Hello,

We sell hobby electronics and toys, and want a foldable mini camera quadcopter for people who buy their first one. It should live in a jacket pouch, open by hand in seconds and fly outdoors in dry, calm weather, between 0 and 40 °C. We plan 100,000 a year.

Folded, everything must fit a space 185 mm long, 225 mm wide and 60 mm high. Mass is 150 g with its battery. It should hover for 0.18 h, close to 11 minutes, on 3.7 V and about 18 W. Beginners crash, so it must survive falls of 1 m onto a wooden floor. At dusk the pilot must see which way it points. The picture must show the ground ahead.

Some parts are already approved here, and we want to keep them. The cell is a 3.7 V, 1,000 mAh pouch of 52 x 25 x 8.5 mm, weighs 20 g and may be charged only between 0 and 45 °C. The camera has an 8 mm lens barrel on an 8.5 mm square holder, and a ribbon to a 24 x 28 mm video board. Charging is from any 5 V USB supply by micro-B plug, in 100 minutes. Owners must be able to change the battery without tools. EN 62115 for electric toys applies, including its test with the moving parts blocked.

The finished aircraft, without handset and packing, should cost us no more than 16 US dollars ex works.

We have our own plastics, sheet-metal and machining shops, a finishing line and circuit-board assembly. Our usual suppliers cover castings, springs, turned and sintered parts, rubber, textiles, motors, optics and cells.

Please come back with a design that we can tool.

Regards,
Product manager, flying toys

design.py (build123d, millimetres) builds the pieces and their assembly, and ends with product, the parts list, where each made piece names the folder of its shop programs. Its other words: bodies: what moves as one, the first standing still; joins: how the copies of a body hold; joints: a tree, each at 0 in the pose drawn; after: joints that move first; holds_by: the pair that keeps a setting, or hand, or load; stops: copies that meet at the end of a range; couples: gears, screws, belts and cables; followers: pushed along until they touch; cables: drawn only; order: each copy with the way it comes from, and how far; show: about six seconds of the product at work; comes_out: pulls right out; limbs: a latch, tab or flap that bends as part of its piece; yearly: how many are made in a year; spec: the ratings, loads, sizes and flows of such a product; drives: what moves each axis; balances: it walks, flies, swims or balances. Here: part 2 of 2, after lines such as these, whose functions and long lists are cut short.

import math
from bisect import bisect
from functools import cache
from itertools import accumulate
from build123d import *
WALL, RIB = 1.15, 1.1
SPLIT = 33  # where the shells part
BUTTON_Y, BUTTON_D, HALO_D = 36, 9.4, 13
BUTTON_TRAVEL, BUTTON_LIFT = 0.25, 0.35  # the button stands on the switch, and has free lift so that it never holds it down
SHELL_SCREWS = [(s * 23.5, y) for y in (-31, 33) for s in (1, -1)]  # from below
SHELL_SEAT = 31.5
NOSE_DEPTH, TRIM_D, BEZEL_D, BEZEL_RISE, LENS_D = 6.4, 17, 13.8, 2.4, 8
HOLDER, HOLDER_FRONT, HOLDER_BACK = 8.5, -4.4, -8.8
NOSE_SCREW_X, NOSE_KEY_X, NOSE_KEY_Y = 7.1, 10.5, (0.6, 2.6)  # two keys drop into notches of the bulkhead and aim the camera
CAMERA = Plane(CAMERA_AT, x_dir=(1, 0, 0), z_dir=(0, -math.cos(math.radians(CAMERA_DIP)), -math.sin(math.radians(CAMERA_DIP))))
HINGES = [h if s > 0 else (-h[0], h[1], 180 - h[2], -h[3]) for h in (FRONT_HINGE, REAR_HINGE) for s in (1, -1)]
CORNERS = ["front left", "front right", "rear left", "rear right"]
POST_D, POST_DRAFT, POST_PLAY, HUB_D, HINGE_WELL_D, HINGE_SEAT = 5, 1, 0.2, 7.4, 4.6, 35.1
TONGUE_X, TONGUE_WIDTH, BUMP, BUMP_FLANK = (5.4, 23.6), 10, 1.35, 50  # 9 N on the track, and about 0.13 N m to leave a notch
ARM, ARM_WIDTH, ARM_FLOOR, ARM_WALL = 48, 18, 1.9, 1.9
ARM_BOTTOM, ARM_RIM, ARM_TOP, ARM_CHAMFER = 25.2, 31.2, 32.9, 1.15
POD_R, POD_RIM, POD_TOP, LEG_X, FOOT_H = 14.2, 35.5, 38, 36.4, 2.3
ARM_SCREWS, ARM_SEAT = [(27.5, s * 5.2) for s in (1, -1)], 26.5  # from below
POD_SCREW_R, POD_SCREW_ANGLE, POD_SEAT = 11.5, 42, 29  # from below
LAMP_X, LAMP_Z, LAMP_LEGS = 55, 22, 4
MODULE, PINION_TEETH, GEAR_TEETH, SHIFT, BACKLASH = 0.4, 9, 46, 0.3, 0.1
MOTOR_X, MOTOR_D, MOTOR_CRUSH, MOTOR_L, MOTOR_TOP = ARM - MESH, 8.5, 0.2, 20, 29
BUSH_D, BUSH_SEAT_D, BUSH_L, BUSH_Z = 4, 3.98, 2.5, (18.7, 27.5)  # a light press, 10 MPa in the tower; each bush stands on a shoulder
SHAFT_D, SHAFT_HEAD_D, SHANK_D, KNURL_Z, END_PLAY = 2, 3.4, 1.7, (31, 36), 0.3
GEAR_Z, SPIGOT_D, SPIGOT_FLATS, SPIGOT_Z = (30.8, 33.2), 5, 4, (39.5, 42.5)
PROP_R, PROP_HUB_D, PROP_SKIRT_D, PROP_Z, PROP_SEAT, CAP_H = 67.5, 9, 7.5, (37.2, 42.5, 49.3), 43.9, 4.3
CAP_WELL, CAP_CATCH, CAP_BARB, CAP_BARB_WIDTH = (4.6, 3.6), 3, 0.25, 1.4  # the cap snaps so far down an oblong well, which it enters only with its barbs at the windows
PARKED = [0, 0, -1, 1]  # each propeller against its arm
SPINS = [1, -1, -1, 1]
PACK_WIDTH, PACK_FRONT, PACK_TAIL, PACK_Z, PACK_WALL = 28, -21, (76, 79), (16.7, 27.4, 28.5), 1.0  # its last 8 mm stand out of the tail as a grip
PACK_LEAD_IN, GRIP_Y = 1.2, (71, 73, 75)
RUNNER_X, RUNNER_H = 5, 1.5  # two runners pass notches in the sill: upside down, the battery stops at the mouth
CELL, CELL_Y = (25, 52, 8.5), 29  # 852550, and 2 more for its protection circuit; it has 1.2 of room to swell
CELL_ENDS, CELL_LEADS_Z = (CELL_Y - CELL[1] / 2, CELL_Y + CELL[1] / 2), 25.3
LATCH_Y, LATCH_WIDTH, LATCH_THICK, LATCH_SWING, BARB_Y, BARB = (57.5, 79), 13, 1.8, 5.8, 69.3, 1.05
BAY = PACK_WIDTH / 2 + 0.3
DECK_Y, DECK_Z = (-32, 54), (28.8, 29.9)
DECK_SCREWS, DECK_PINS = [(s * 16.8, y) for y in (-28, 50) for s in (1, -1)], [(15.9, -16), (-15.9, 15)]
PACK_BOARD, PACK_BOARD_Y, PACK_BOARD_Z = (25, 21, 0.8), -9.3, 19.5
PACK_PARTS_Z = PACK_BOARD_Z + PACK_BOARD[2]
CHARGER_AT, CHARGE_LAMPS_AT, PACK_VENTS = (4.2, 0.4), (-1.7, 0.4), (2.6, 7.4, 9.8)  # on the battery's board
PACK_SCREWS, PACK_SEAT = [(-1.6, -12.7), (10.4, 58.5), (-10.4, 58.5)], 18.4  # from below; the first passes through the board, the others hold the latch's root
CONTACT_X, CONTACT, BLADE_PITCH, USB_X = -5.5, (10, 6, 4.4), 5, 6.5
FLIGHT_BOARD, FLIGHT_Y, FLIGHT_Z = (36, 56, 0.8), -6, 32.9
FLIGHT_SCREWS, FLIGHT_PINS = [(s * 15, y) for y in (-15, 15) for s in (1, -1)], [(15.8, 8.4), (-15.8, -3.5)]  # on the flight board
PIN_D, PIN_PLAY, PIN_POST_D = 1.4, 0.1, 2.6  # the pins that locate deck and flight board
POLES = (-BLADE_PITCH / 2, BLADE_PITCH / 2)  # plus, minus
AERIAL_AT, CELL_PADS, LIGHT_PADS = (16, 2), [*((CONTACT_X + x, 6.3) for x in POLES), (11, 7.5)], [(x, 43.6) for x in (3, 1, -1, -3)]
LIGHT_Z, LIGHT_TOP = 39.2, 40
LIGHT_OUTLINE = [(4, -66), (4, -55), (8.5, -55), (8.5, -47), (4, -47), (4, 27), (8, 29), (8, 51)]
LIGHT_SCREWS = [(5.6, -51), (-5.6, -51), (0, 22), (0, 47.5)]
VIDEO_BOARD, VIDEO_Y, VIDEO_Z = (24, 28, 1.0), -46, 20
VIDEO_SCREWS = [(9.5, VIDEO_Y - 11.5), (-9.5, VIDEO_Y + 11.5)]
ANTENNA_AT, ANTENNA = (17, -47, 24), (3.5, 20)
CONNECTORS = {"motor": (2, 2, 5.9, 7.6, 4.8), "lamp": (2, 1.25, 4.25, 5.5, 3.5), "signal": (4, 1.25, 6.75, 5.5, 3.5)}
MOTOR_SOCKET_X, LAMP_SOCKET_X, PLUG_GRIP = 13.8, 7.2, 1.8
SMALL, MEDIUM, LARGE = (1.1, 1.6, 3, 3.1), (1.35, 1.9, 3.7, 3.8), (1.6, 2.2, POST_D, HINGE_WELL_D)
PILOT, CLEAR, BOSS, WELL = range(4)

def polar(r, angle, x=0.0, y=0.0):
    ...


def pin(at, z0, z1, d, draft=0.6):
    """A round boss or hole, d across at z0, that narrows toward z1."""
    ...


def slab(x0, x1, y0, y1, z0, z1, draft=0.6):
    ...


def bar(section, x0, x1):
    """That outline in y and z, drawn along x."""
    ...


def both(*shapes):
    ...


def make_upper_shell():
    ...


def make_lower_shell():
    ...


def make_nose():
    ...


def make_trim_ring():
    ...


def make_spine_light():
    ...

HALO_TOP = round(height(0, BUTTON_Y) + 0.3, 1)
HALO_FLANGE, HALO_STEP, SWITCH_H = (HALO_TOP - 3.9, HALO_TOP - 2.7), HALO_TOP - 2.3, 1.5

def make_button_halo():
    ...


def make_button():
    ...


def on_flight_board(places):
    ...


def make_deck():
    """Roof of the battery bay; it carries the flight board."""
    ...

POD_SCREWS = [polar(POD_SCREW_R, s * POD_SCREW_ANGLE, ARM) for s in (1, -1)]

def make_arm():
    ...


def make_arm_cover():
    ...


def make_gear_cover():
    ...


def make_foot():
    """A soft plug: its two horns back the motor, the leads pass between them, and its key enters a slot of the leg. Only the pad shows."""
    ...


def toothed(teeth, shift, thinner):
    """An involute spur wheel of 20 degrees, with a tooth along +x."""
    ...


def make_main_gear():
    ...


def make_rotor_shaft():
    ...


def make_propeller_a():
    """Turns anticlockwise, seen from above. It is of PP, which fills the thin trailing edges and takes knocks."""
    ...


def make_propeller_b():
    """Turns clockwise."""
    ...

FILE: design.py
def make_cap():
    r, wide, leg = PROP_HUB_D / 2 + 0.1, CAP_WELL[0] / 2 - 0.15, CAP_WELL[1] / 2
    with BuildPart() as cap:
        with BuildSketch(Plane.XZ):
            with BuildLine():
                TangentArc((0, CAP_H), (r, 0), tangent=(1, 0))
                TangentArc((0, CAP_H - 1.2), (r - 1.2, 0), tangent=(1, 0))
                Line((r, 0), (r - 1.2, 0))
                Line((0, CAP_H), (0, CAP_H - 1.2))
            make_face()
        revolve(axis=Axis.Z)
        add([slab(-wide, wide, s * (leg - 1.07), s * (leg - 0.02), -CAP_CATCH - 0.7, CAP_H - 1.2, -0.6) for s in (1, -1)])  # two springy legs
        with BuildSketch(Plane.YZ):
            Polygon((leg - 0.1, -CAP_CATCH - 0.7), (leg + CAP_BARB, -CAP_CATCH - 0.2), (leg + CAP_BARB, -CAP_CATCH - 0.05), (leg - 0.1, -CAP_CATCH + 0.35), align=None)
            mirror(about=Plane.YZ)
        extrude(amount=CAP_BARB_WIDTH / 2, both=True)
    return cap.part


# ---------------------------------------------------------------- Battery
def pack_outline(inset):
    x, front, corner = PACK_WIDTH / 2 - inset, PACK_FRONT + inset, PACK_LEAD_IN - 0.55 * inset
    with BuildSketch() as outline:
        with BuildLine():
            Polyline((x, PACK_TAIL[0] - inset), (x, front + corner), (x - corner, front), (corner - x, front), (-x, front + corner), (-x, PACK_TAIL[0] - inset))
            ThreePointArc((-x, PACK_TAIL[0] - inset), (0, PACK_TAIL[1] - inset), (x, PACK_TAIL[0] - inset))
        make_face()
    return outline.sketch


def pack_vents(xs):
    """Slots under and over the charger."""
    with BuildSketch() as vents:
        with Locations([(x, PACK_BOARD_Y + CHARGER_AT[1] + 1.5) for x in xs]):
            SlotOverall(13, 1.3, rotation=90)
    return vents.sketch


PACK_PORTS = [(CONTACT_X, CONTACT[0] + 0.2, CONTACT[2]), (USB_X, 8, 2.7)]  # x, width, height
LATCH_TRAVEL = (LATCH_Y[1] - LATCH_Y[0]) * math.sin(math.radians(LATCH_SWING))


def case_notches():
    """For the contact block and the USB socket, and for the latch, whose travel it limits."""
    ports = [slab(x - w / 2, x + w / 2, PACK_FRONT - 1.5, PACK_FRONT + 1.5, PACK_PARTS_Z, PACK_Z[2], -0.6) for x, w, _ in PACK_PORTS]
    return ports + [slab(-LATCH_WIDTH / 2 - 0.5, LATCH_WIDTH / 2 + 0.5, PACK_TAIL[0], PACK_TAIL[1] + 1.5, PACK_Z[2] - LATCH_THICK - LATCH_TRAVEL, PACK_Z[2], -1)]


def case_wells():
    return [pin(p, PACK_SEAT, PACK_Z[0] - 1, SMALL[WELL], -1) + pin(p, PACK_SEAT, PACK_BOARD_Z, SMALL[CLEAR], 0) for p in PACK_SCREWS]


def make_battery_case():
    bottom, floor, inner, (front, rear) = PACK_Z[0], PACK_Z[0] + PACK_WALL, PACK_WIDTH / 2 - 0.7, CELL_ENDS
    with BuildPart() as case:
        extrude(Pos(0, 0, PACK_Z[1]) * pack_outline(0), amount=bottom - PACK_Z[1], taper=0.6)
        extrude(Pos(0, 0, PACK_Z[1]) * pack_outline(PACK_WALL), amount=floor - PACK_Z[1], taper=0.6, mode=Mode.SUBTRACT)
        add(bar([(PACK_FRONT + 0.8, floor - 0.1), (PACK_FRONT + 2, floor - 0.1), (PACK_FRONT + 0.8, floor + 1.1)], 0.6 - inner, inner - 0.6))  # backs the lead-in
        add(both(slab(RUNNER_X - RIB / 2, RUNNER_X + RIB / 2, PACK_FRONT + 0.5, GRIP_Y[0] - 2, bottom, bottom - RUNNER_H, 3)))
        add(bar([(PACK_FRONT, bottom - 2), (PACK_FRONT + PACK_LEAD_IN + 2, bottom - 2), (PACK_FRONT, bottom + PACK_LEAD_IN)], -BAY, BAY), mode=Mode.SUBTRACT)
        add([slab(s * 11.6, s * inner, y, y + 2, PACK_BOARD_Z, floor, -0.6) for s in (1, -1) for y in (PACK_FRONT + 3, front - 5)])  # ledges for the board
        # The cell lies between two walls; the front one takes it in a crash and screens it from the charger, and its leads pass in notches
        add([slab(-inner, inner, front - 1.35, front - 0.35, PACK_Z[1] - 0.2, floor, -0.6), slab(-inner, inner, rear + 0.35, rear + 1.35, PACK_Z[2] - LATCH_THICK, floor, -0.6)])
        add([slab(x - w / 2, x + w / 2, front - 2, front, CELL_LEADS_Z - 1.1, PACK_Z[1], -1) for (x, _), w in zip(CELL_PADS, (2.2, 2.2, 1.2))], mode=Mode.SUBTRACT)
        add([pin(p, PACK_BOARD_Z, floor, SMALL[WELL] + 2.1, -1) for p in PACK_SCREWS])
        add([slab(-10, 10, y + 0.9, y + 2.1, bottom, bottom - 0.6, 20) for y in GRIP_Y])  # ribs for the fingers, below and at the sides
        add(both(*(slab(inner + 0.1, PACK_WIDTH / 2 + 0.6, y - 0.6, y + 0.6, PACK_Z[1], bottom + 1.5, 0.6) for y in GRIP_Y)))
        extrude(Pos(0, 0, bottom) * pack_vents(PACK_VENTS), amount=PACK_WALL, mode=Mode.SUBTRACT)
        add(case_wells() + case_notches(), mode=Mode.SUBTRACT)
    return case.part


def make_battery_lid():
    top, under, half = PACK_Z[2], PACK_Z[2] - LATCH_THICK, LATCH_WIDTH / 2
    with BuildPart() as lid:
        with BuildSketch(Plane.XY.offset(PACK_Z[1])):
            add(pack_outline(0))
            add(pack_vents((*PACK_VENTS, RUNNER_X)), mode=Mode.SUBTRACT)
            with Locations((CHARGE_LAMPS_AT[0], PACK_BOARD_Y + CHARGE_LAMPS_AT[1] + 0.4)):  # the charge lamps' window
                Circle(1.6, mode=Mode.SUBTRACT)
        extrude(amount=top - PACK_Z[1])
        with BuildSketch(Plane.XY.offset(under)):  # behind the cell it is as thick as the latch, and drops into the case
            add(pack_outline(PACK_WALL + 0.1))
            with Locations((0, LATCH_Y[0])):
                Rectangle(LATCH_WIDTH + 1, 30, align=(Align.CENTER, Align.MIN))
            add(pack_outline(0), mode=Mode.INTERSECT)
            with Locations((0, CELL_ENDS[1] + 0.35)):
                Rectangle(PACK_WIDTH, 30, align=(Align.CENTER, Align.MIN), mode=Mode.INTERSECT)
        extrude(amount=PACK_Z[1] - under)
        with BuildSketch(Plane.XY.offset(under)):  # the slots that free the latch
            with Locations([(s * (half + 0.5), LATCH_Y[0] + 15) for s in (1, -1)]):
                SlotOverall(30, 1, rotation=90)
        extrude(amount=LATCH_THICK, mode=Mode.SUBTRACT)
        add(bar([(PACK_FRONT, top), (PACK_FRONT + 1.5, top), (PACK_FRONT, top - 0.65)], -BAY, BAY), mode=Mode.SUBTRACT)
        # The barb catches behind the tail wall; thumb and finger pinch the ribbed end, which frees it, and draw the battery
        add(bar([(BARB_Y - 3.2, top), (BARB_Y, top), (BARB_Y, top + BARB), (BARB_Y - 0.6, top + BARB)], 2 - half, half - 2))
        add([slab(0.8 - half, half - 0.8, y + 1.9, y + 3.1, top, top + 0.6, 20) for y in GRIP_Y])
        add([slab(x - w / 2 + 0.05, x + w / 2 - 0.05, PACK_FRONT + 0.1, PACK_FRONT + 1.2, PACK_PARTS_Z + h + 0.1, PACK_Z[1], -0.6) for x, w, h in PACK_PORTS])
        add([slab(s * 11.75, s * 12.85, PACK_FRONT + 2.2, PACK_FRONT + 6.7, PACK_Z[1] - 1.5, PACK_Z[1], -1) for s in (1, -1)])  # locate it in the case
        add([pin(p, z, roof, SMALL[BOSS], -1) - pin(p, z, PACK_SEAT + 6.7, SMALL[PILOT], 0) for p, z, roof in zip(PACK_SCREWS, (PACK_PARTS_Z, PACK_BOARD_Z, PACK_BOARD_Z), (PACK_Z[1], under, under))])
    return lid.part


# ---------------------------------------------------------------- Circuit boards, bare
def make_flight_board():
    with BuildPart() as board:
        with BuildSketch():
            RectangleRounded(*FLIGHT_BOARD[:2], 1)
            with Locations(FLIGHT_SCREWS):
                Circle(SMALL[CLEAR] / 2, mode=Mode.SUBTRACT)
            with Locations(FLIGHT_PINS):
                Circle((PIN_D + PIN_PLAY) / 2, mode=Mode.SUBTRACT)
        extrude(amount=FLIGHT_BOARD[2])
    return board.part


def make_light_board():
    with BuildPart() as board:
        with BuildSketch():
            Polygon(*LIGHT_OUTLINE, *((-x, y) for x, y in LIGHT_OUTLINE[::-1]), align=None)
            with Locations(LIGHT_SCREWS):
                Circle(SMALL[CLEAR] / 2, mode=Mode.SUBTRACT)
        extrude(amount=LIGHT_TOP - LIGHT_Z)
    return board.part


def make_battery_board():
    with BuildPart() as board:
        with BuildSketch():
            RectangleRounded(*PACK_BOARD[:2], 1)
            with Locations((PACK_SCREWS[0][0], PACK_SCREWS[0][1] - PACK_BOARD_Y)):
                Circle(SMALL[CLEAR] / 2, mode=Mode.SUBTRACT)
        extrude(amount=PACK_BOARD[2])
    return board.part


# ---------------------------------------------------------------- Bought pieces
def make_screw(d, length):
    """Thread-forming pan head screw with a cross recess."""
    with BuildPart() as screw:
        with BuildSketch(Plane.XZ):
            Polygon((0, -length), (0.1 * d, -length), (d / 2, 0.8 * d - length), (d / 2, 0), (0.95 * d, 0), (0.95 * d, 0.48 * d), (0.65 * d, 0.83 * d), (0, 0.83 * d), align=None)
        revolve(axis=Axis.Z)
        with BuildSketch(Plane.XY.offset(0.83 * d)):
            Rectangle(d, d / 4)
            Rectangle(d / 4, d)
        extrude(amount=-d / 2, mode=Mode.SUBTRACT)
    return screw.part


def make_motor():
    with BuildPart() as motor:
        add(pin((0, 0), MOTOR_TOP - MOTOR_L, MOTOR_TOP, MOTOR_D, 0))
        chamfer(motor.edges().filter_by(GeomType.CIRCLE), 0.25)
        add(pin((0, 0), MOTOR_TOP, MOTOR_TOP - MOTOR_L + 2, 1.04, 0), mode=Mode.SUBTRACT)
    return motor.part


def make_motor_pinion():
    with BuildPart() as rotor:
        extrude(Pos(0, 0, GEAR_Z[0] - 0.8) * toothed(PINION_TEETH, SHIFT, BACKLASH / 2), amount=4, dir=(0, 0, 1))
        add(pin((0, 0), MOTOR_TOP - MOTOR_L + 2.05, GEAR_Z[1] + 1.1, 1, 0))
    return rotor.part


def make_bush():
    with BuildPart() as bush:
        Cylinder(BUSH_D / 2, BUSH_L, align=(Align.CENTER, Align.CENTER, Align.MIN))
        chamfer(bush.edges().filter_by(GeomType.CIRCLE), 0.15)
        Hole(SHAFT_D / 2 + 0.02)
    return bush.part


def make_lamp():
    with BuildPart() as lamp:
        add([pin((0, 0), 0, 1, 3.8, 0), pin((0, 0), 1, 3.66, 3, 0), slab(-1.5, 1.5, -0.25, 0.25, -LAMP_LEGS, 0, 0)])
        with Locations((0, 0, 3.66)):
            Sphere(1.5)
    return lamp.part


def make_camera():
    with BuildPart() as camera:
        add([slab(-HOLDER / 2, HOLDER / 2, -HOLDER / 2, HOLDER / 2, HOLDER_BACK, HOLDER_FRONT, 0), pin((0, 0), HOLDER_FRONT, -1, LENS_D - 1, 0), pin((0, 0), -1, BEZEL_RISE + 0.2, LENS_D, 0)])
        chamfer(camera.edges().sort_by(Axis.Z)[-1], 0.3)
        add(pin((0, 0), BEZEL_RISE - 0.8, BEZEL_RISE + 1, LENS_D - 2, 0), mode=Mode.SUBTRACT)
    return camera.part


def make_lens():
    with BuildPart() as lens:
        with BuildSketch(Plane.XZ):
            with BuildLine():
                rim = Polyline((0, BEZEL_RISE + 0.6), (0, BEZEL_RISE - 0.8), (LENS_D / 2 - 1, BEZEL_RISE - 0.8), (LENS_D / 2 - 1, BEZEL_RISE - 0.2))
                TangentArc(rim @ 0, rim @ 1, tangent=(1, 0))
            make_face()
        revolve(axis=Axis.Z)
    return lens.part


def make_video_board():
    w, length, t = VIDEO_BOARD
    with BuildPart() as board:
        with BuildSketch():
            RectangleRounded(w, length, 1)
            with Locations([(x, y - VIDEO_Y) for x, y in VIDEO_SCREWS]):
                Circle(SMALL[CLEAR] / 2, mode=Mode.SUBTRACT)
        extrude(amount=t)
        add([slab(-7, 7, -13.5, -10, t, t + 1.2, 0), slab(-10, -1, -7.5, 1.5, t, t + 1, 0), slab(1, 11, -7, 6, t, t + 1.8, 0), slab(-9, -4, 3.5, 8, t, t + 1.6, 0)])  # ribbon socket, processor, radio, memory
    return board.part


def make_antenna():
    with BuildPart() as antenna:
        add(pin((0, 0), -ANTENNA[1] / 2, ANTENNA[1] / 2, ANTENNA[0], 0))
        fillet(antenna.edges().filter_by(GeomType.CIRCLE), 1)
    return antenna.part


def make_cell():
    with BuildPart() as cell:
        Box(*CELL, align=(Align.CENTER, Align.CENTER, Align.MIN))
        fillet(cell.edges().filter_by(Axis.Y), 1.5)
    return cell.part


def contact_blades(y0, y1):
    return [slab(x - 0.25, x + 0.25, y0, y1, 1, CONTACT[2] - 1, 0) for x in POLES]


def make_pack_contact():
    with BuildPart() as block:
        add(slab(-CONTACT[0] / 2, CONTACT[0] / 2, 0, CONTACT[1], 0, CONTACT[2], 0))
        add(contact_blades(0, 4.5), mode=Mode.SUBTRACT)
        add([Location((x, 0, CONTACT[2] / 2), (-90, 0, 0)) * slab(-1, 1, -1.9, 1.9, 0, 0.7, 45) for x in POLES], mode=Mode.SUBTRACT)  # its mouths are funnels
    return block.part


def make_bay_contact():
    """Its legs run up inside the housing, and are soldered through the flight board."""
    half, high = CONTACT[0] / 2, FLIGHT_Z - PACK_PARTS_Z
    with BuildPart() as block:
        add([slab(-half, half, -CONTACT[1], 0, 0, high, 0), slab(-half - 1, half + 1, -CONTACT[1], 3 - CONTACT[1], 0, CONTACT[2], 0)])
        chamfer(block.faces().sort_by(Axis.Z)[0].edges(), 0.4)
        add(contact_blades(0, 4.3))
    return block.part


def make_usb_socket():
    with BuildPart() as socket:  # micro USB type B: mouth 6.9 x 1.85
        add(slab(-3.75, 3.75, 0, 5.5, 0, 2.5, 0))
        add(slab(-3.45, 3.45, 0, 4, 0.3, 2.15, 0), mode=Mode.SUBTRACT)
        add(slab(-2.5, 2.5, 0.7, 4, 1.25, 1.85, 0))
    return socket.part


def plug_nose(kind, grow):
    _, _, w, depth, h = CONNECTORS[kind]
    return [slab(0.5 - w / 2 - grow, w / 2 - 0.5 + grow, 3 - depth, 0, 0.5 - grow, h - 0.8 + grow, 0), slab(-0.5, 0.5, 3 - depth, 0, h - 1, h - 0.3, 0)]  # the ridge keys it


def make_socket(kind):
    _, _, w, depth, h = CONNECTORS[kind]
    with BuildPart() as socket:
        add(slab(-w / 2, w / 2, -depth, 0, 0, h, 0))
        add(plug_nose(kind, 0), mode=Mode.SUBTRACT)
    return socket.part


def make_plug(kind):
    _, _, w, _, h = CONNECTORS[kind]
    with BuildPart() as plug:
        add([*plug_nose(kind, 0.02), slab(-w / 2, w / 2, 0, PLUG_GRIP, 0.3, h - 0.3, 0)])
    return plug.part


def make_switch():
    with BuildPart() as switch:
        add(slab(-2.6, 2.6, -2.6, 2.6, 0, 1, 0))
        add(pin((0, 0), 0.3, 1, 2.1, 0), mode=Mode.SUBTRACT)
    return switch.part


def make_switch_plunger():
    with BuildPart() as plunger:
        add(pin((0, 0), 0.3 + BUTTON_TRAVEL, SWITCH_H, 2, 0))
    return plunger.part


# ---------------------------------------------------------------- Places
ARMS = [Location((x, y, 0), folded) for x, y, folded, _ in HINGES]
ROTORS = [arm * Location((ARM, 0, 0), turn) for arm, turn in zip(ARMS, PARKED)]
PINIONS = [arm * Location((MOTOR_X, 0, 0), 180 / PINION_TEETH - turn * GEAR_TEETH / PINION_TEETH) for arm, turn in zip(ARMS, PARKED)]
FLIGHT_TOP = FLIGHT_Z + FLIGHT_BOARD[2]


def edge_place(x, end):
    """A socket on the flight board's front (-1) or rear (1) edge, with its mouth outward."""
    return Location((x, FLIGHT_Y + end * FLIGHT_BOARD[1] / 2, FLIGHT_TOP), 0 if end > 0 else 180)


SOCKETS = {kind: [edge_place(math.copysign(x, h[0]), math.copysign(1, h[1])) for h in HINGES] for kind, x in (("motor", MOTOR_SOCKET_X), ("lamp", LAMP_SOCKET_X))}
SOCKETS["signal"] = [edge_place(0, -1), edge_place(0, 1)]  # camera, light board
DOWN = Rot(180, 0, 0)

if __name__ == "__main__":
    arm, arm_cover, gear_cover, gear, shaft, cap = make_arm(), make_arm_cover(), make_gear_cover(), make_main_gear(), make_rotor_shaft(), make_cap()
    motor, pinion, bush, lamp, foot, prop_a, prop_b = make_motor(), make_motor_pinion(), make_bush(), make_lamp(), make_foot(), make_propeller_a(), make_propeller_b()
    small_screw, pack_screw, body_screw, prop_screw, hinge_screw = make_screw(1.4, 4), make_screw(1.4, 6), make_screw(1.7, 6), make_screw(1.7, 5), make_screw(2, 8)
    sockets, plugs = ({kind: make(kind) for kind in CONNECTORS} for make in (make_socket, make_plug))
    assembly = Compound(children=[
        Location() * make_lower_shell(),  # Lower shell-1
        Location() * make_upper_shell(),  # Upper shell-1
        CAMERA.location * make_nose(),  # Nose-1
        CAMERA.location * make_trim_ring(),  # Trim ring-1
        CAMERA.location * make_camera(),  # Camera-1
        CAMERA.location * make_lens(),  # Lens-1
        Location() * make_spine_light(),  # Spine light-1
        Pos(0, BUTTON_Y) * make_button_halo(),  # Button halo-1
        Pos(0, BUTTON_Y) * make_button(),  # Power button-1
        Pos(0, 0, LIGHT_Z) * make_light_board(),  # Light board-1
        Pos(0, BUTTON_Y, LIGHT_TOP) * make_switch(),  # Switch-1
        Pos(0, BUTTON_Y, LIGHT_TOP) * make_switch_plunger(),  # Switch plunger-1
        Location() * make_deck(),  # Deck-1
        Pos(0, FLIGHT_Y, FLIGHT_Z) * make_flight_board(),  # Flight board-1
        Pos(0, VIDEO_Y, VIDEO_Z) * make_video_board(),  # Video board-1
        Location(ANTENNA_AT, (90, 0, 0)) * make_antenna(),  # Antenna-1
        Pos(CONTACT_X, PACK_FRONT - 0.3, PACK_PARTS_Z) * make_bay_contact(),  # Bay contact-1
        Location() * make_battery_case(),  # Battery case-1
        Location() * make_battery_lid(),  # Battery lid-1
        Pos(0, CELL_Y, PACK_Z[0] + PACK_WALL) * make_cell(),  # Cell-1
        Pos(0, PACK_BOARD_Y, PACK_BOARD_Z) * make_battery_board(),  # Battery board-1
        Pos(CONTACT_X, PACK_FRONT, PACK_PARTS_Z) * make_pack_contact(),  # Pack contact-1
        Pos(USB_X, PACK_FRONT, PACK_PARTS_Z) * make_usb_socket(),  # USB socket-1
        *[place * sockets["motor"] for place in SOCKETS["motor"]],  # Motor socket
        *[place * plugs["motor"] for place in SOCKETS["motor"]],  # Motor plug
        *[place * sockets["lamp"] for place in SOCKETS["lamp"]],  # Lamp socket
        *[place * plugs["lamp"] for place in SOCKETS["lamp"]],  # Lamp plug
        *[place * sockets["signal"] for place in SOCKETS["signal"]],  # Signal socket
        *[place * plugs["signal"] for place in SOCKETS["signal"]],  # Signal plug
        *[place * arm for place in ARMS],  # Arm
        *[place * arm_cover for place in ARMS],  # Arm cover
        *[place * gear_cover for place in ARMS],  # Gear cover
        *[place * Pos(MOTOR_X, 0) * foot for place in ARMS],  # Foot
        *[place * Pos(MOTOR_X, 0) * motor for place, spin in zip(ARMS, SPINS) if spin > 0],  # Motor
        *[place * pinion for place, spin in zip(PINIONS, SPINS) if spin > 0],  # Motor pinion
        *[place * Pos(MOTOR_X, 0) * motor for place, spin in zip(ARMS, SPINS) if spin < 0],  # Counter motor
        *[place * pinion for place, spin in zip(PINIONS, SPINS) if spin < 0],  # Counter motor pinion
        *[place * Pos(ARM, 0, BUSH_Z[0]) * bush for place in ARMS],  # Lower bush
        *[place * Pos(ARM, 0, BUSH_Z[1]) * bush for place in ARMS],  # Upper bush
        *[place * Location((LAMP_X, 0, LAMP_Z), 90) * DOWN * lamp for place in ARMS[:2]],  # Front lamp
        *[place * Location((LAMP_X, 0, LAMP_Z), 90) * DOWN * lamp for place in ARMS[2:]],  # Rear lamp
        *[place * gear for place in ROTORS],  # Main gear
        *[place * shaft for place in ROTORS],  # Rotor shaft
        *[place * prop_a for place, spin in zip(ROTORS, SPINS) if spin > 0],  # Propeller A
        *[place * prop_b for place, spin in zip(ROTORS, SPINS) if spin < 0],  # Propeller B
        *[place * Pos(0, 0, PROP_SEAT) * prop_screw for place in ROTORS],  # Propeller screw
        *[place * Pos(0, 0, PROP_Z[2]) * cap for place in ROTORS],  # Cap
        *[place * Pos(*p, ARM_SEAT) * DOWN * small_screw for place in ARMS for p in ARM_SCREWS],  # Arm screw
        *[place * Pos(*p, POD_SEAT) * DOWN * small_screw for place in ARMS for p in POD_SCREWS],  # Pod screw
        *[place * Pos(0, 0, HINGE_SEAT) * hinge_screw for place in ARMS],  # Hinge screw
        *[Pos(*p, SHELL_SEAT) * DOWN * body_screw for p in SHELL_SCREWS],  # Shell screw
        *[Pos(*p, DECK_Z[1]) * body_screw for p in DECK_SCREWS],  # Deck screw
        *[Pos(*p, FLIGHT_TOP) * small_screw for p in on_flight_board(FLIGHT_SCREWS)],  # Flight board screw
        *[Pos(*p, LIGHT_Z) * DOWN * small_screw for p in LIGHT_SCREWS],  # Light board screw
        *[Pos(*p, VIDEO_Z + VIDEO_BOARD[2]) * small_screw for p in VIDEO_SCREWS],  # Video board screw
        *[Pos(*p, PACK_SEAT) * DOWN * pack_screw for p in PACK_SCREWS],  # Battery screw
        *[CAMERA.location * Pos(s * NOSE_SCREW_X, 0, -NOSE_DEPTH - WALL) * DOWN * small_screw for s in (1, -1)],  # Nose screw
    ])


# ---------------------------------------------------------------- Leads
def spot(place, *point):
    return (place * Pos(*point)).position


def listed(v):
    return [round(c, 3) for c in v]


def lead(d, colour, corners, body="body", on_body=None):
    """A wire along those corners, each rounded; it rides on that body as far as corner on_body, swings free round that one, and goes on with the airframe."""
    corners, through = [Vector(c) for c in corners], []
    ways = [(b - a).normalized() for a, b in zip(corners, corners[1:])]
    for k, corner in enumerate(corners):
        owner = body if on_body is None or k < on_body else "body"
        if k in (0, len(ways)):
            through.append([owner, listed(corner), listed(ways[min(k, len(ways) - 1)])])
            continue
        reach = max(3.1 * d * math.tan(math.radians(ways[k - 1].get_angle(ways[k]) / 2)), 0.6)
        through += [[owner, listed(corner + way * s * reach), listed(way)] for way, s in ((ways[k - 1], -1), (ways[k], 1))[:1 if k + 1 == on_body else 2]]
    return {"d": d, "finish": f"{colour} plastic", "through": through}


def plug_pin(kind, place, k, out=0.0):
    """Where the lead of pin k + 1 leaves the plug; pin 1 is plus."""
    pins, pitch, _, _, h = CONNECTORS[kind]
    return spot(place, ((pins - 1) / 2 - k) * pitch, PLUG_GRIP + out, h / 2)


def arm_leads(n):
    """The motor's pair (26 AWG) and the lamp's: along the arm, round its hub, up into the ear, through a slack bow and on to their plugs."""
    leads, (x, y, _, _), run, high = [], HINGES[n], ARM_BOTTOM + 4, SPLIT + 2.3
    side, end = math.copysign(1, x), math.copysign(1, y)
    for k, s in enumerate((1, -1)):
        motor = [(at, s * 0.55, z) for at, z in ((MOTOR_X + 1.4, MOTOR_TOP - MOTOR_L), (MOTOR_X + 1.4, 5.6), (MOTOR_X - 5, 5.6), (MOTOR_X - 5, run), (15, run))]
        lamp = [(LAMP_X, s * 1.2, LAMP_Z + LAMP_LEGS), (LAMP_X, s * 1.2, run), (ARM + 2, s * 4.9, run), (MOTOR_X - 2, s * 5.1, run), (LEG_X - 6.2, s * 1.7, run), (16, s * 1.7, run)]
        for kind, d, colour, start, r in (("motor", 1, (("red", "blue"), ("white", "black"))[SPINS[n] < 0][k], motor, 4.9), ("lamp", 0.6, ("yellow", "green")[k], lamp, 6)):
            round_hub = [(*polar(r + 0.4, s * a), run + rise) for a, rise in ((65, -0.8), (118, -1.4))] + [(-r, s * 1.2, run + 0.7), (-r, s * 0.9, high)]
            corners = [spot(ARMS[n], *p) for p in start + round_hub]
            lane = 2 * (r - 5.45) + 0.55 * s * side
            ear = [(x - side * 11, y + end * (4.4 + lane), high), (side * (20 - lane), end * (53 + lane) + min(-end * FLIGHT_Y, 0), high)]
            plug = [plug_pin(kind, SOCKETS[kind][n], k, out) for out in (9 if kind == "motor" else 12, 0)]
            leads.append(lead(d, colour, corners + ear + plug, f"{CORNERS[n]} arm", len(corners)))
    return leads


def body_leads():
    """22 AWG from the cell to its board; the light board's leads have a loop, so that the upper shell lifts off before they are unplugged."""
    video_top = VIDEO_Z + VIDEO_BOARD[2]
    leads = [lead(d, colour, [(x, CELL_ENDS[0], CELL_LEADS_Z), (x, y + PACK_BOARD_Y, CELL_LEADS_Z), (x, y + PACK_BOARD_Y, PACK_PARTS_Z)], "battery")
             for (x, y), d, colour in zip(CELL_PADS, (1.6, 1.6, 0.6), ("red", "black", "white"))]
    for k, colour in enumerate(("red", "black", "yellow", "white")):
        a, b = (plug_pin("signal", SOCKETS["signal"][0], k, out) for out in (0, 12))
        leads.append(lead(0.6, colour, [a, b, (b.X, b.Y, 28), (b.X, VIDEO_Y + 11, 28), (b.X, VIDEO_Y + 11, video_top)]))
        a, (x, y), low = plug_pin("signal", SOCKETS["signal"][1], k), LIGHT_PADS[k], DECK_Z[1] + 1.5
        leads.append(lead(0.6, colour, [a, (a.X, a.Y + 3, a.Z), (x, a.Y + 9, low), (x, y + 20, low), (x, y + 20, a.Z), (x, y, a.Z), (x, y, LIGHT_Z)]))
    ribbon = [spot(CAMERA.location, 0, -3, HOLDER_BACK - out) for out in (0, 3)]
    leads.append(lead(0.3, "black", ribbon + [(0, VIDEO_Y - 17, video_top + 0.6), (0, VIDEO_Y - 13.5, video_top + 0.6)]))
    x, y, z = ANTENNA_AT
    leads.append(lead(0.8, "grey", [(8, VIDEO_Y + 8, video_top), (8, VIDEO_Y + 8, z + 1), (8, y + 16, z + 1), (x - 1.5, y + 16, z), (x, y + ANTENNA[1] / 2, z)]))
    (x, y), = on_flight_board([AERIAL_AT])
    leads.append(lead(0.6, "white", [(x, y, FLIGHT_TOP), (x, y, FLIGHT_TOP + 6), (x, y - 26, FLIGHT_TOP + 7)]))  # quarter-wave aerial
    return leads


# ---------------------------------------------------------------- Product
def copies(name, count, first=1):
    return [f"{name}-{k}" for k in range(first, first + count)]


def moulded(name, material="ABS", finish="#23252e plastic"):
    return {name: {"folder": name.lower().replace(" ", "_"), "material": material, "finish": finish}}


def bought(what, material, finish, grams):
    return {"bought": what, "material": material, "finish": finish, "grams": grams}


UP, UNDER, AFT, FORE = [0, 0, 1], [0, 0, -1], [0, 1, 0], [0, -1, 0]
SIGHT, BEHIND = listed(CAMERA.z_dir), listed(-CAMERA.z_dir)
PROPS = ["Propeller A-1", "Propeller B-1", "Propeller B-2", "Propeller A-2"]
MOTORS = [[f"{name}-{k}", f"{name} pinion-{k}"] for name, k in (("Motor", 1), ("Counter motor", 1), ("Counter motor", 2), ("Motor", 2))]
LAMPS = copies("Front lamp", 2) + copies("Rear lamp", 2)
OPEN = {f"{corner} hinge": h[3] for corner, h in zip(CORNERS, HINGES)}
# The blades are turned parallel, so that they pass each other as the arms swing
CLEARED = {f"{corner} rotor": heading - (h[2] + turn) % 180 for corner, h, turn, heading in zip(CORNERS, HINGES, PARKED, (100, 80, 92, 88))}
# A clockwise motor turns a Propeller A, an anticlockwise one a Propeller B; red or white is plus
MOTOR, COUNTER_MOTOR = (f"8520 coreless motor, {hand}, 3.7 V 7.5 W, 14000 rpm/V, with 9-tooth brass pinion of module 0.4" for hand in ("clockwise (red and blue leads)", "anticlockwise (white and black leads)"))
SWITCH, CAMERA_UNIT = "tactile switch 5.2 x 5.2 x 1.5, 1.6 N", "1080p camera module with lens and ribbon"
bodies, joints, joins, stops, couples, drives, limbs, followers, arm_steps, rotor_steps = {"body": []}, [], [], [], [], [], [], [], [], []
for n, (corner, (x, y, folded, swing)) in enumerate(zip(CORNERS, HINGES)):
    own = lambda *names: [f"{name}-{n + 1}" for name in names]
    put = lambda names, way, travel: {"put": names, "from": way, "travel": travel}
    hinge, rotor, motor_name, screws = f"{corner} hinge", f"{corner} rotor", f"{corner} motor", copies("Arm screw", 2, 2 * n + 1) + copies("Pod screw", 2, 2 * n + 1)
    bodies[f"{corner} arm"] = own("Arm", "Arm cover", "Gear cover", "Foot", "Lower bush", "Upper bush") + [MOTORS[n][0], LAMPS[n]] + screws
    bodies[rotor] = own("Main gear", "Rotor shaft", "Propeller screw", "Cap") + [PROPS[n]]
    bodies[motor_name] = MOTORS[n][1:]
    # Nothing locks arms or rotors: "after" only keeps the blades and arms out of each other's way
    first = {name: CLEARED[name] for name in (f"{CORNERS[n % 2]} rotor", f"{CORNERS[n % 2 + 2]} rotor")} | ({f"{CORNERS[n - 2]} hinge": HINGES[n - 2][3]} if n > 1 else {})
    joints += [{"name": hinge, "type": "hinge", "on": "body", "moves": f"{corner} arm", "at": [x, y, ARM_RIM], "axis": UP, "range": sorted((0, swing)), "after": first, "holds_by": [*own("Arm"), "Lower shell-1"]},
               {"name": rotor, "type": "hinge", "on": f"{corner} arm", "moves": rotor, "at": listed(spot(ROTORS[n], 0, 0, GEAR_Z[0])), "axis": UP, "after": OPEN},
               {"name": motor_name, "type": "hinge", "on": f"{corner} arm", "moves": motor_name, "at": listed(spot(PINIONS[n], 0, 0, GEAR_Z[0])), "axis": UP}]
    stops += [{"joint": hinge, "at": at, "between": [*own("Arm"), "Lower shell-1"]} for at in (0, swing)]
    couples.append({"follows": motor_name, "drive": rotor, "ratio": -GEAR_TEETH / PINION_TEETH, "between": [MOTORS[n][1], *own("Main gear")]})
    drives.append({"joint": rotor, "by": MOTORS[n], "rated": 0.0042, "peak": 0.0057, "speed": 39600})  # 1.5 A, and the 2 A limit: 0.6 N of thrust at 6,500 rpm; hover takes 0.0038 at 5,300
    limbs.append({"name": f"{corner} detent", "of": own("Arm")[0], "box": [[TONGUE_X[0] - 0.3, -TONGUE_WIDTH / 2 - 0.3, ARM_BOTTOM - BUMP - 0.1], [TONGUE_X[1], TONGUE_WIDTH / 2 + 0.3, ARM_BOTTOM + ARM_FLOOR + 0.1]],
                  "at": listed(spot(ARMS[n], TONGUE_X[1], 0, ARM_BOTTOM + ARM_FLOOR / 2)), "axis": listed((*polar(1, folded + 90), 0)), "range": [0, 4.4]})
    followers.append({"joint": f"{corner} detent", "between": [f"{corner} detent", "Lower shell-1"], "toward": -1})
    # Bushes and motor stop on shoulders, and are shut in by the shaft's head, the gear and the foot; the gear sits on a knurl
    joins += [[name, *own("Arm"), "press"] for name in (MOTORS[n][0], *own("Lower bush", "Upper bush", "Foot"))] + [[LAMPS[n], *own("Arm"), "glue"]]
    joins += [[*own("Rotor shaft", "Main gear"), "press"], [PROPS[n], *own("Main gear"), "press"], [*own("Cap"), PROPS[n], "snap"]]
    arm_steps += [{"group": f"{corner} arm", "steps": [{"put": own("Arm")}, put(own("Upper bush"), UP, 12), put(own("Lower bush"), UNDER, 22), put([LAMPS[n]], UP, 22), put(MOTORS[n], UNDER, 36),
                                                       put(own("Rotor shaft"), UNDER, 38), put(own("Main gear"), UP, 12), put(own("Arm cover"), UP, 12), put(screws[:2], UNDER, 10),
                                                       put(own("Gear cover"), UP, 20), put(screws[2:], UNDER, 30), put(own("Foot"), UNDER, 10)]}]
    rotor_steps += [put([PROPS[n]], UP, 20), put(own("Propeller screw"), UP, 15), put(own("Cap"), UP, 10)]
bodies["battery"] = ["Battery case-1", "Battery lid-1", "Cell-1", "Battery board-1", "Pack contact-1", "USB socket-1", *copies("Battery screw", 3)]
bodies["button"] = ["Power button-1"]
bodies["switch"] = ["Switch plunger-1"]
PLUGGED = [(f"{kind.capitalize()} socket-{k + 1}", f"{kind.capitalize()} plug-{k + 1}", place) for kind, places in SOCKETS.items() for k, place in enumerate(places)]

product = {
    "name": "Folding camera quadcopter",

    "yearly": 100000,
    "pieces": {
        **moulded("Lower shell"), **moulded("Upper shell"), **moulded("Nose"), **moulded("Trim ring", finish="#dcdcdc plastic"), **moulded("Power button"), **moulded("Deck"),
        **moulded("Spine light", "PC", "#b4f5a0 plastic"), **moulded("Button halo", "PC", "#b4f5a0 plastic"),
        **moulded("Arm"), **moulded("Arm cover"), **moulded("Gear cover"), **moulded("Main gear", "acetal (POM)", "#ece6cf plastic"),
        **moulded("Propeller A", "PP"), **moulded("Propeller B", "PP"), **moulded("Cap", finish="chrome"), **moulded("Battery case"), **moulded("Battery lid"), **moulded("Foot", "TPE", "black rubber"),
        "Rotor shaft": {"folder": "rotor_shaft", "material": "stainless steel 420", "finish": "stainless steel"},
        **{name: {"folder": name.lower().replace(" ", "_"), "material": "FR4", "finish": "green plastic"} for name in ("Flight board", "Light board", "Battery board")},
        "Motor": bought(MOTOR, "steel", "nickel", 5.2),
        "Motor pinion": bought(MOTOR, "brass", "brass", 0.3),
        "Counter motor": bought(COUNTER_MOTOR, "steel", "nickel", 5.2),
        "Counter motor pinion": bought(COUNTER_MOTOR, "brass", "brass", 0.3),
        **{name: bought("oiled sintered bronze bush 2 x 4 x 2.5", "sintered bronze", "bronze", 0.15) for name in ("Lower bush", "Upper bush")},
        "Front lamp": {"bought": "LED 3", "finish": "green plastic"},
        "Rear lamp": {"bought": "LED 3", "finish": "red plastic"},
        "Camera": bought(CAMERA_UNIT, "PC", "black plastic", 1.0),
        "Lens": bought(CAMERA_UNIT, "glass", "#10301c plastic", 0.1),
        "Video board": bought("Wi-Fi video module 3.7 V 1.2 W", "FR4", "#14304f plastic", 3.2),
        "Antenna": bought("2.4 GHz sleeve antenna", "PVC", "black plastic", 0.4),
        "Cell": bought("lithium pouch cell 852550, 3.7 V 1000 mAh 15 C, with protection circuit and thermistor", "aluminium", "aluminium", 20),
        "Pack contact": bought("2-pole blade receptacle 10 A, 5 mm pitch", "PA6", "black plastic", 0.5),
        "Bay contact": bought("2-pole blade header 10 A, 5 mm pitch, right-angle, 12.6 high", "PA6", "black plastic", 1.1),
        "USB socket": bought("micro USB B socket", "stainless steel", "nickel", 0.2),
        "Switch": bought(SWITCH, "PA6", "nickel", 0.08),
        "Switch plunger": bought(SWITCH, "brass", "brass", 0.02),
        **{f"{kind.capitalize()} {part}": bought(f"{series} {CONNECTORS[kind][0]}-pin {part}", "PA6", "white plastic", grams)
           for kind, series, grams in (("motor", "JST PH", 0.12), ("lamp", "PicoBlade", 0.05), ("signal", "PicoBlade", 0.08)) for part in ("socket", "plug")},
        **{f"{name} screw": {"bought": "TAPPING 1.4x4"} for name in ("Arm", "Pod", "Flight board", "Light board", "Video board", "Nose")},
        **{f"{name} screw": {"bought": "TAPPING 1.7x6"} for name in ("Shell", "Deck")},
        "Battery screw": {"bought": "TAPPING 1.4x6"},
        "Propeller screw": {"bought": "TAPPING 1.7x5"},  # the spigot's flats carry the torque, and the formed thread locks it
        "Hinge screw": {"bought": "TAPPING 2x8", "finish": "blackened steel"},
    },
    "bodies": bodies,
    "joins": joins + [[socket, "Flight board-1", "solder"] for socket, _, _ in PLUGGED] + [[plug, socket, "press"] for socket, plug, _ in PLUGGED] + [
        ["Trim ring-1", "Nose-1", "glue"], ["Camera-1", "Nose-1", "glue"], ["Antenna-1", "Lower shell-1", "glue"], ["Switch-1", "Light board-1", "solder"],
        ["Pack contact-1", "Battery board-1", "solder"], ["USB socket-1", "Battery board-1", "solder"], ["Bay contact-1", "Flight board-1", "solder"], ["Cell-1", "Battery case-1", "glue"]],
    "joints": joints + [
        {"name": "battery", "type": "slide", "on": "body", "moves": "battery", "at": [0, CELL_Y, PACK_Z[0]], "axis": AFT, "range": [0, 95], "comes_out": True,
         "after": {"battery latch": LATCH_SWING}, "holds_by": ["battery latch", "Lower shell-1"]},
        {"name": "button", "type": "slide", "on": "body", "moves": "button", "at": [0, BUTTON_Y, HALO_TOP], "axis": UNDER, "range": [-BUTTON_LIFT, BUTTON_TRAVEL], "holds_by": "hand"},  # the switch's dome springs it back
        {"name": "switch", "type": "slide", "on": "body", "moves": "switch", "at": [0, BUTTON_Y, LIGHT_TOP], "axis": UNDER, "range": [0, BUTTON_TRAVEL]}],
    "stops": stops + [{"joint": "button", "at": -BUTTON_LIFT, "between": ["Power button-1", "Button halo-1"]}, {"joint": "battery", "at": 0, "between": ["Battery case-1", "Lower shell-1"]}],
    "couples": couples,
    "limbs": limbs + [{"name": "battery latch", "of": "Battery lid-1", "box": [[-LATCH_WIDTH / 2 - 0.3, LATCH_Y[0], PACK_Z[2] - LATCH_THICK - 0.1], [LATCH_WIDTH / 2 + 0.3, LATCH_Y[1] + 0.1, PACK_Z[2] + BARB + 0.1]],
                       "at": [0, LATCH_Y[0], PACK_Z[2] - LATCH_THICK / 2], "axis": [-1, 0, 0], "range": [0, LATCH_SWING]}],
    "followers": followers + [{"joint": "switch", "between": ["Switch plunger-1", "Power button-1"], "toward": -1}],
    "drives": drives,
    "balances": True,
    # Rails: the cell gives 3.7 V, 5.5 A in hover and 8.5 A at most, through its protection circuit, a 12 A fuse and the blade contacts, whose header is J11 of the flight board.
    # The regulator makes 3.0 V, 60 mA, for controller, radio, motion sensor and barometer.
    # USB brings 5 V, 0.55 A, to the charger in the battery: red lamp while it charges, green when full, and none while the cell's thermistor (white) reads under 3 or over 44 C.
    # Motors: low-side switches Q1 to Q4, sockets J1 to J4, red and blue or white and black leads. Each has a 20 milliohm shunt (R21 to R24) on an analogue input of its own:
    # the controller holds each to 2 A, and takes a rotor as blocked if it draws that for 0.3 s at under half duty.
    # Arm lamps: 8 mA each, Q5, J5 to J8, yellow and green leads. Light board: 30 mA, Q6 and the button's input on J10.
    # Video module: 0.3 A through Q7 and a serial pair on J9. It feeds its camera by the ribbon and its antenna by a coaxial lead, each drawn as one core
    # A low cell flashes the lamps at 3.4 V; at 3.2 V, or 2 s after the link is lost, the aircraft lands under power on its barometer, at 0.5 m/s.
    # Only the button, a blocked rotor or an overturn make the controller open Q1 to Q4 at once; off, it opens Q5 to Q7 too and sleeps. There are no brakes, encoders or fans.
    "cables": [cable for n in range(4) for cable in arm_leads(n)] + body_leads(),
    "order": arm_steps + [
        {"group": "nose", "steps": [{"put": ["Nose-1"]}, put(["Trim ring-1"], SIGHT, 6), put(["Camera-1", "Lens-1"], BEHIND, 14)]},
        {"group": "flight board", "steps": [{"put": ["Flight board-1"]}, put([socket for socket, _, _ in PLUGGED], UP, 8), put(["Bay contact-1"], UNDER, 5)]},
        {"group": "light board", "steps": [{"put": ["Light board-1"]}, put(["Switch-1", "Switch plunger-1"], UP, 5)]},
        {"group": "upper shell", "steps": [{"put": ["Upper shell-1"]}, put(["Spine light-1", "Button halo-1"], UNDER, 22), put(["Power button-1"], UNDER, 18),
                                           put(["@light board"], UNDER, 12), put(copies("Light board screw", 4), UNDER, 14)]},
        {"group": "battery board", "steps": [{"put": ["Battery board-1"]}, put(["Pack contact-1", "USB socket-1"], UP, 8)]},
        {"group": "battery", "steps": [{"put": ["Battery case-1"]}, put(["@battery board"], UP, 12), put(["Cell-1"], UP, 12), put(["Battery lid-1"], UP, 10), put(copies("Battery screw", 3), UNDER, 10)]},
        {"put": ["Lower shell-1"]}, put(["@nose"], SIGHT, 12), put(copies("Nose screw", 2), BEHIND, 8),
        put(["Video board-1", "Antenna-1"], UP, 20), put(copies("Video board screw", 2), UP, 20),
        put(["Deck-1"], UP, 15), put(copies("Deck screw", 4), UP, 15), put(["@flight board"], UP, 18), put(copies("Flight board screw", 4), UP, 10),
        *[put([f"@{corner} arm"], UP, 40) for corner in CORNERS[::-1]],
        *[put([plug for _, plug, place in PLUGGED if place.position.Y * way[1] > 0], way, 8) for way in (FORE, AFT)],
        put(["@upper shell"], UP, 25), put(copies("Hinge screw", 4), UP, 15), put(copies("Shell screw", 4), UNDER, 25),
        *rotor_steps, put(["@battery"], AFT, 98)],
    "show": [{"move": CLEARED, "seconds": 0.5}, {"move": dict(list(OPEN.items())[:2]), "seconds": 1}, {"move": dict(list(OPEN.items())[2:]), "seconds": 1},
             {"move": {"button": BUTTON_TRAVEL}, "seconds": 0.3}, {"move": {"button": 0}, "light": True, "seconds": 0.3},
             {"move": {f"{corner} rotor": spin * 2160 for corner, spin in zip(CORNERS, SPINS)}, "seconds": 3, "steady": True}],
    "spec": {"grams": 150, "volts": 3.7, "watts": 18, "run_hours": 0.18,
             "loads": [*({"on": prop, "newtons": 0.6, "way": UP} for prop in PROPS), *({"joint": drive["joint"], "newton_metres": drive["peak"]} for drive in drives),
                       *({"on": socket, "newtons": 20, "way": AFT if place.position.Y < 0 else FORE} for socket, place in zip(copies("Lamp socket", 4), SOCKETS["lamp"]))]},
}
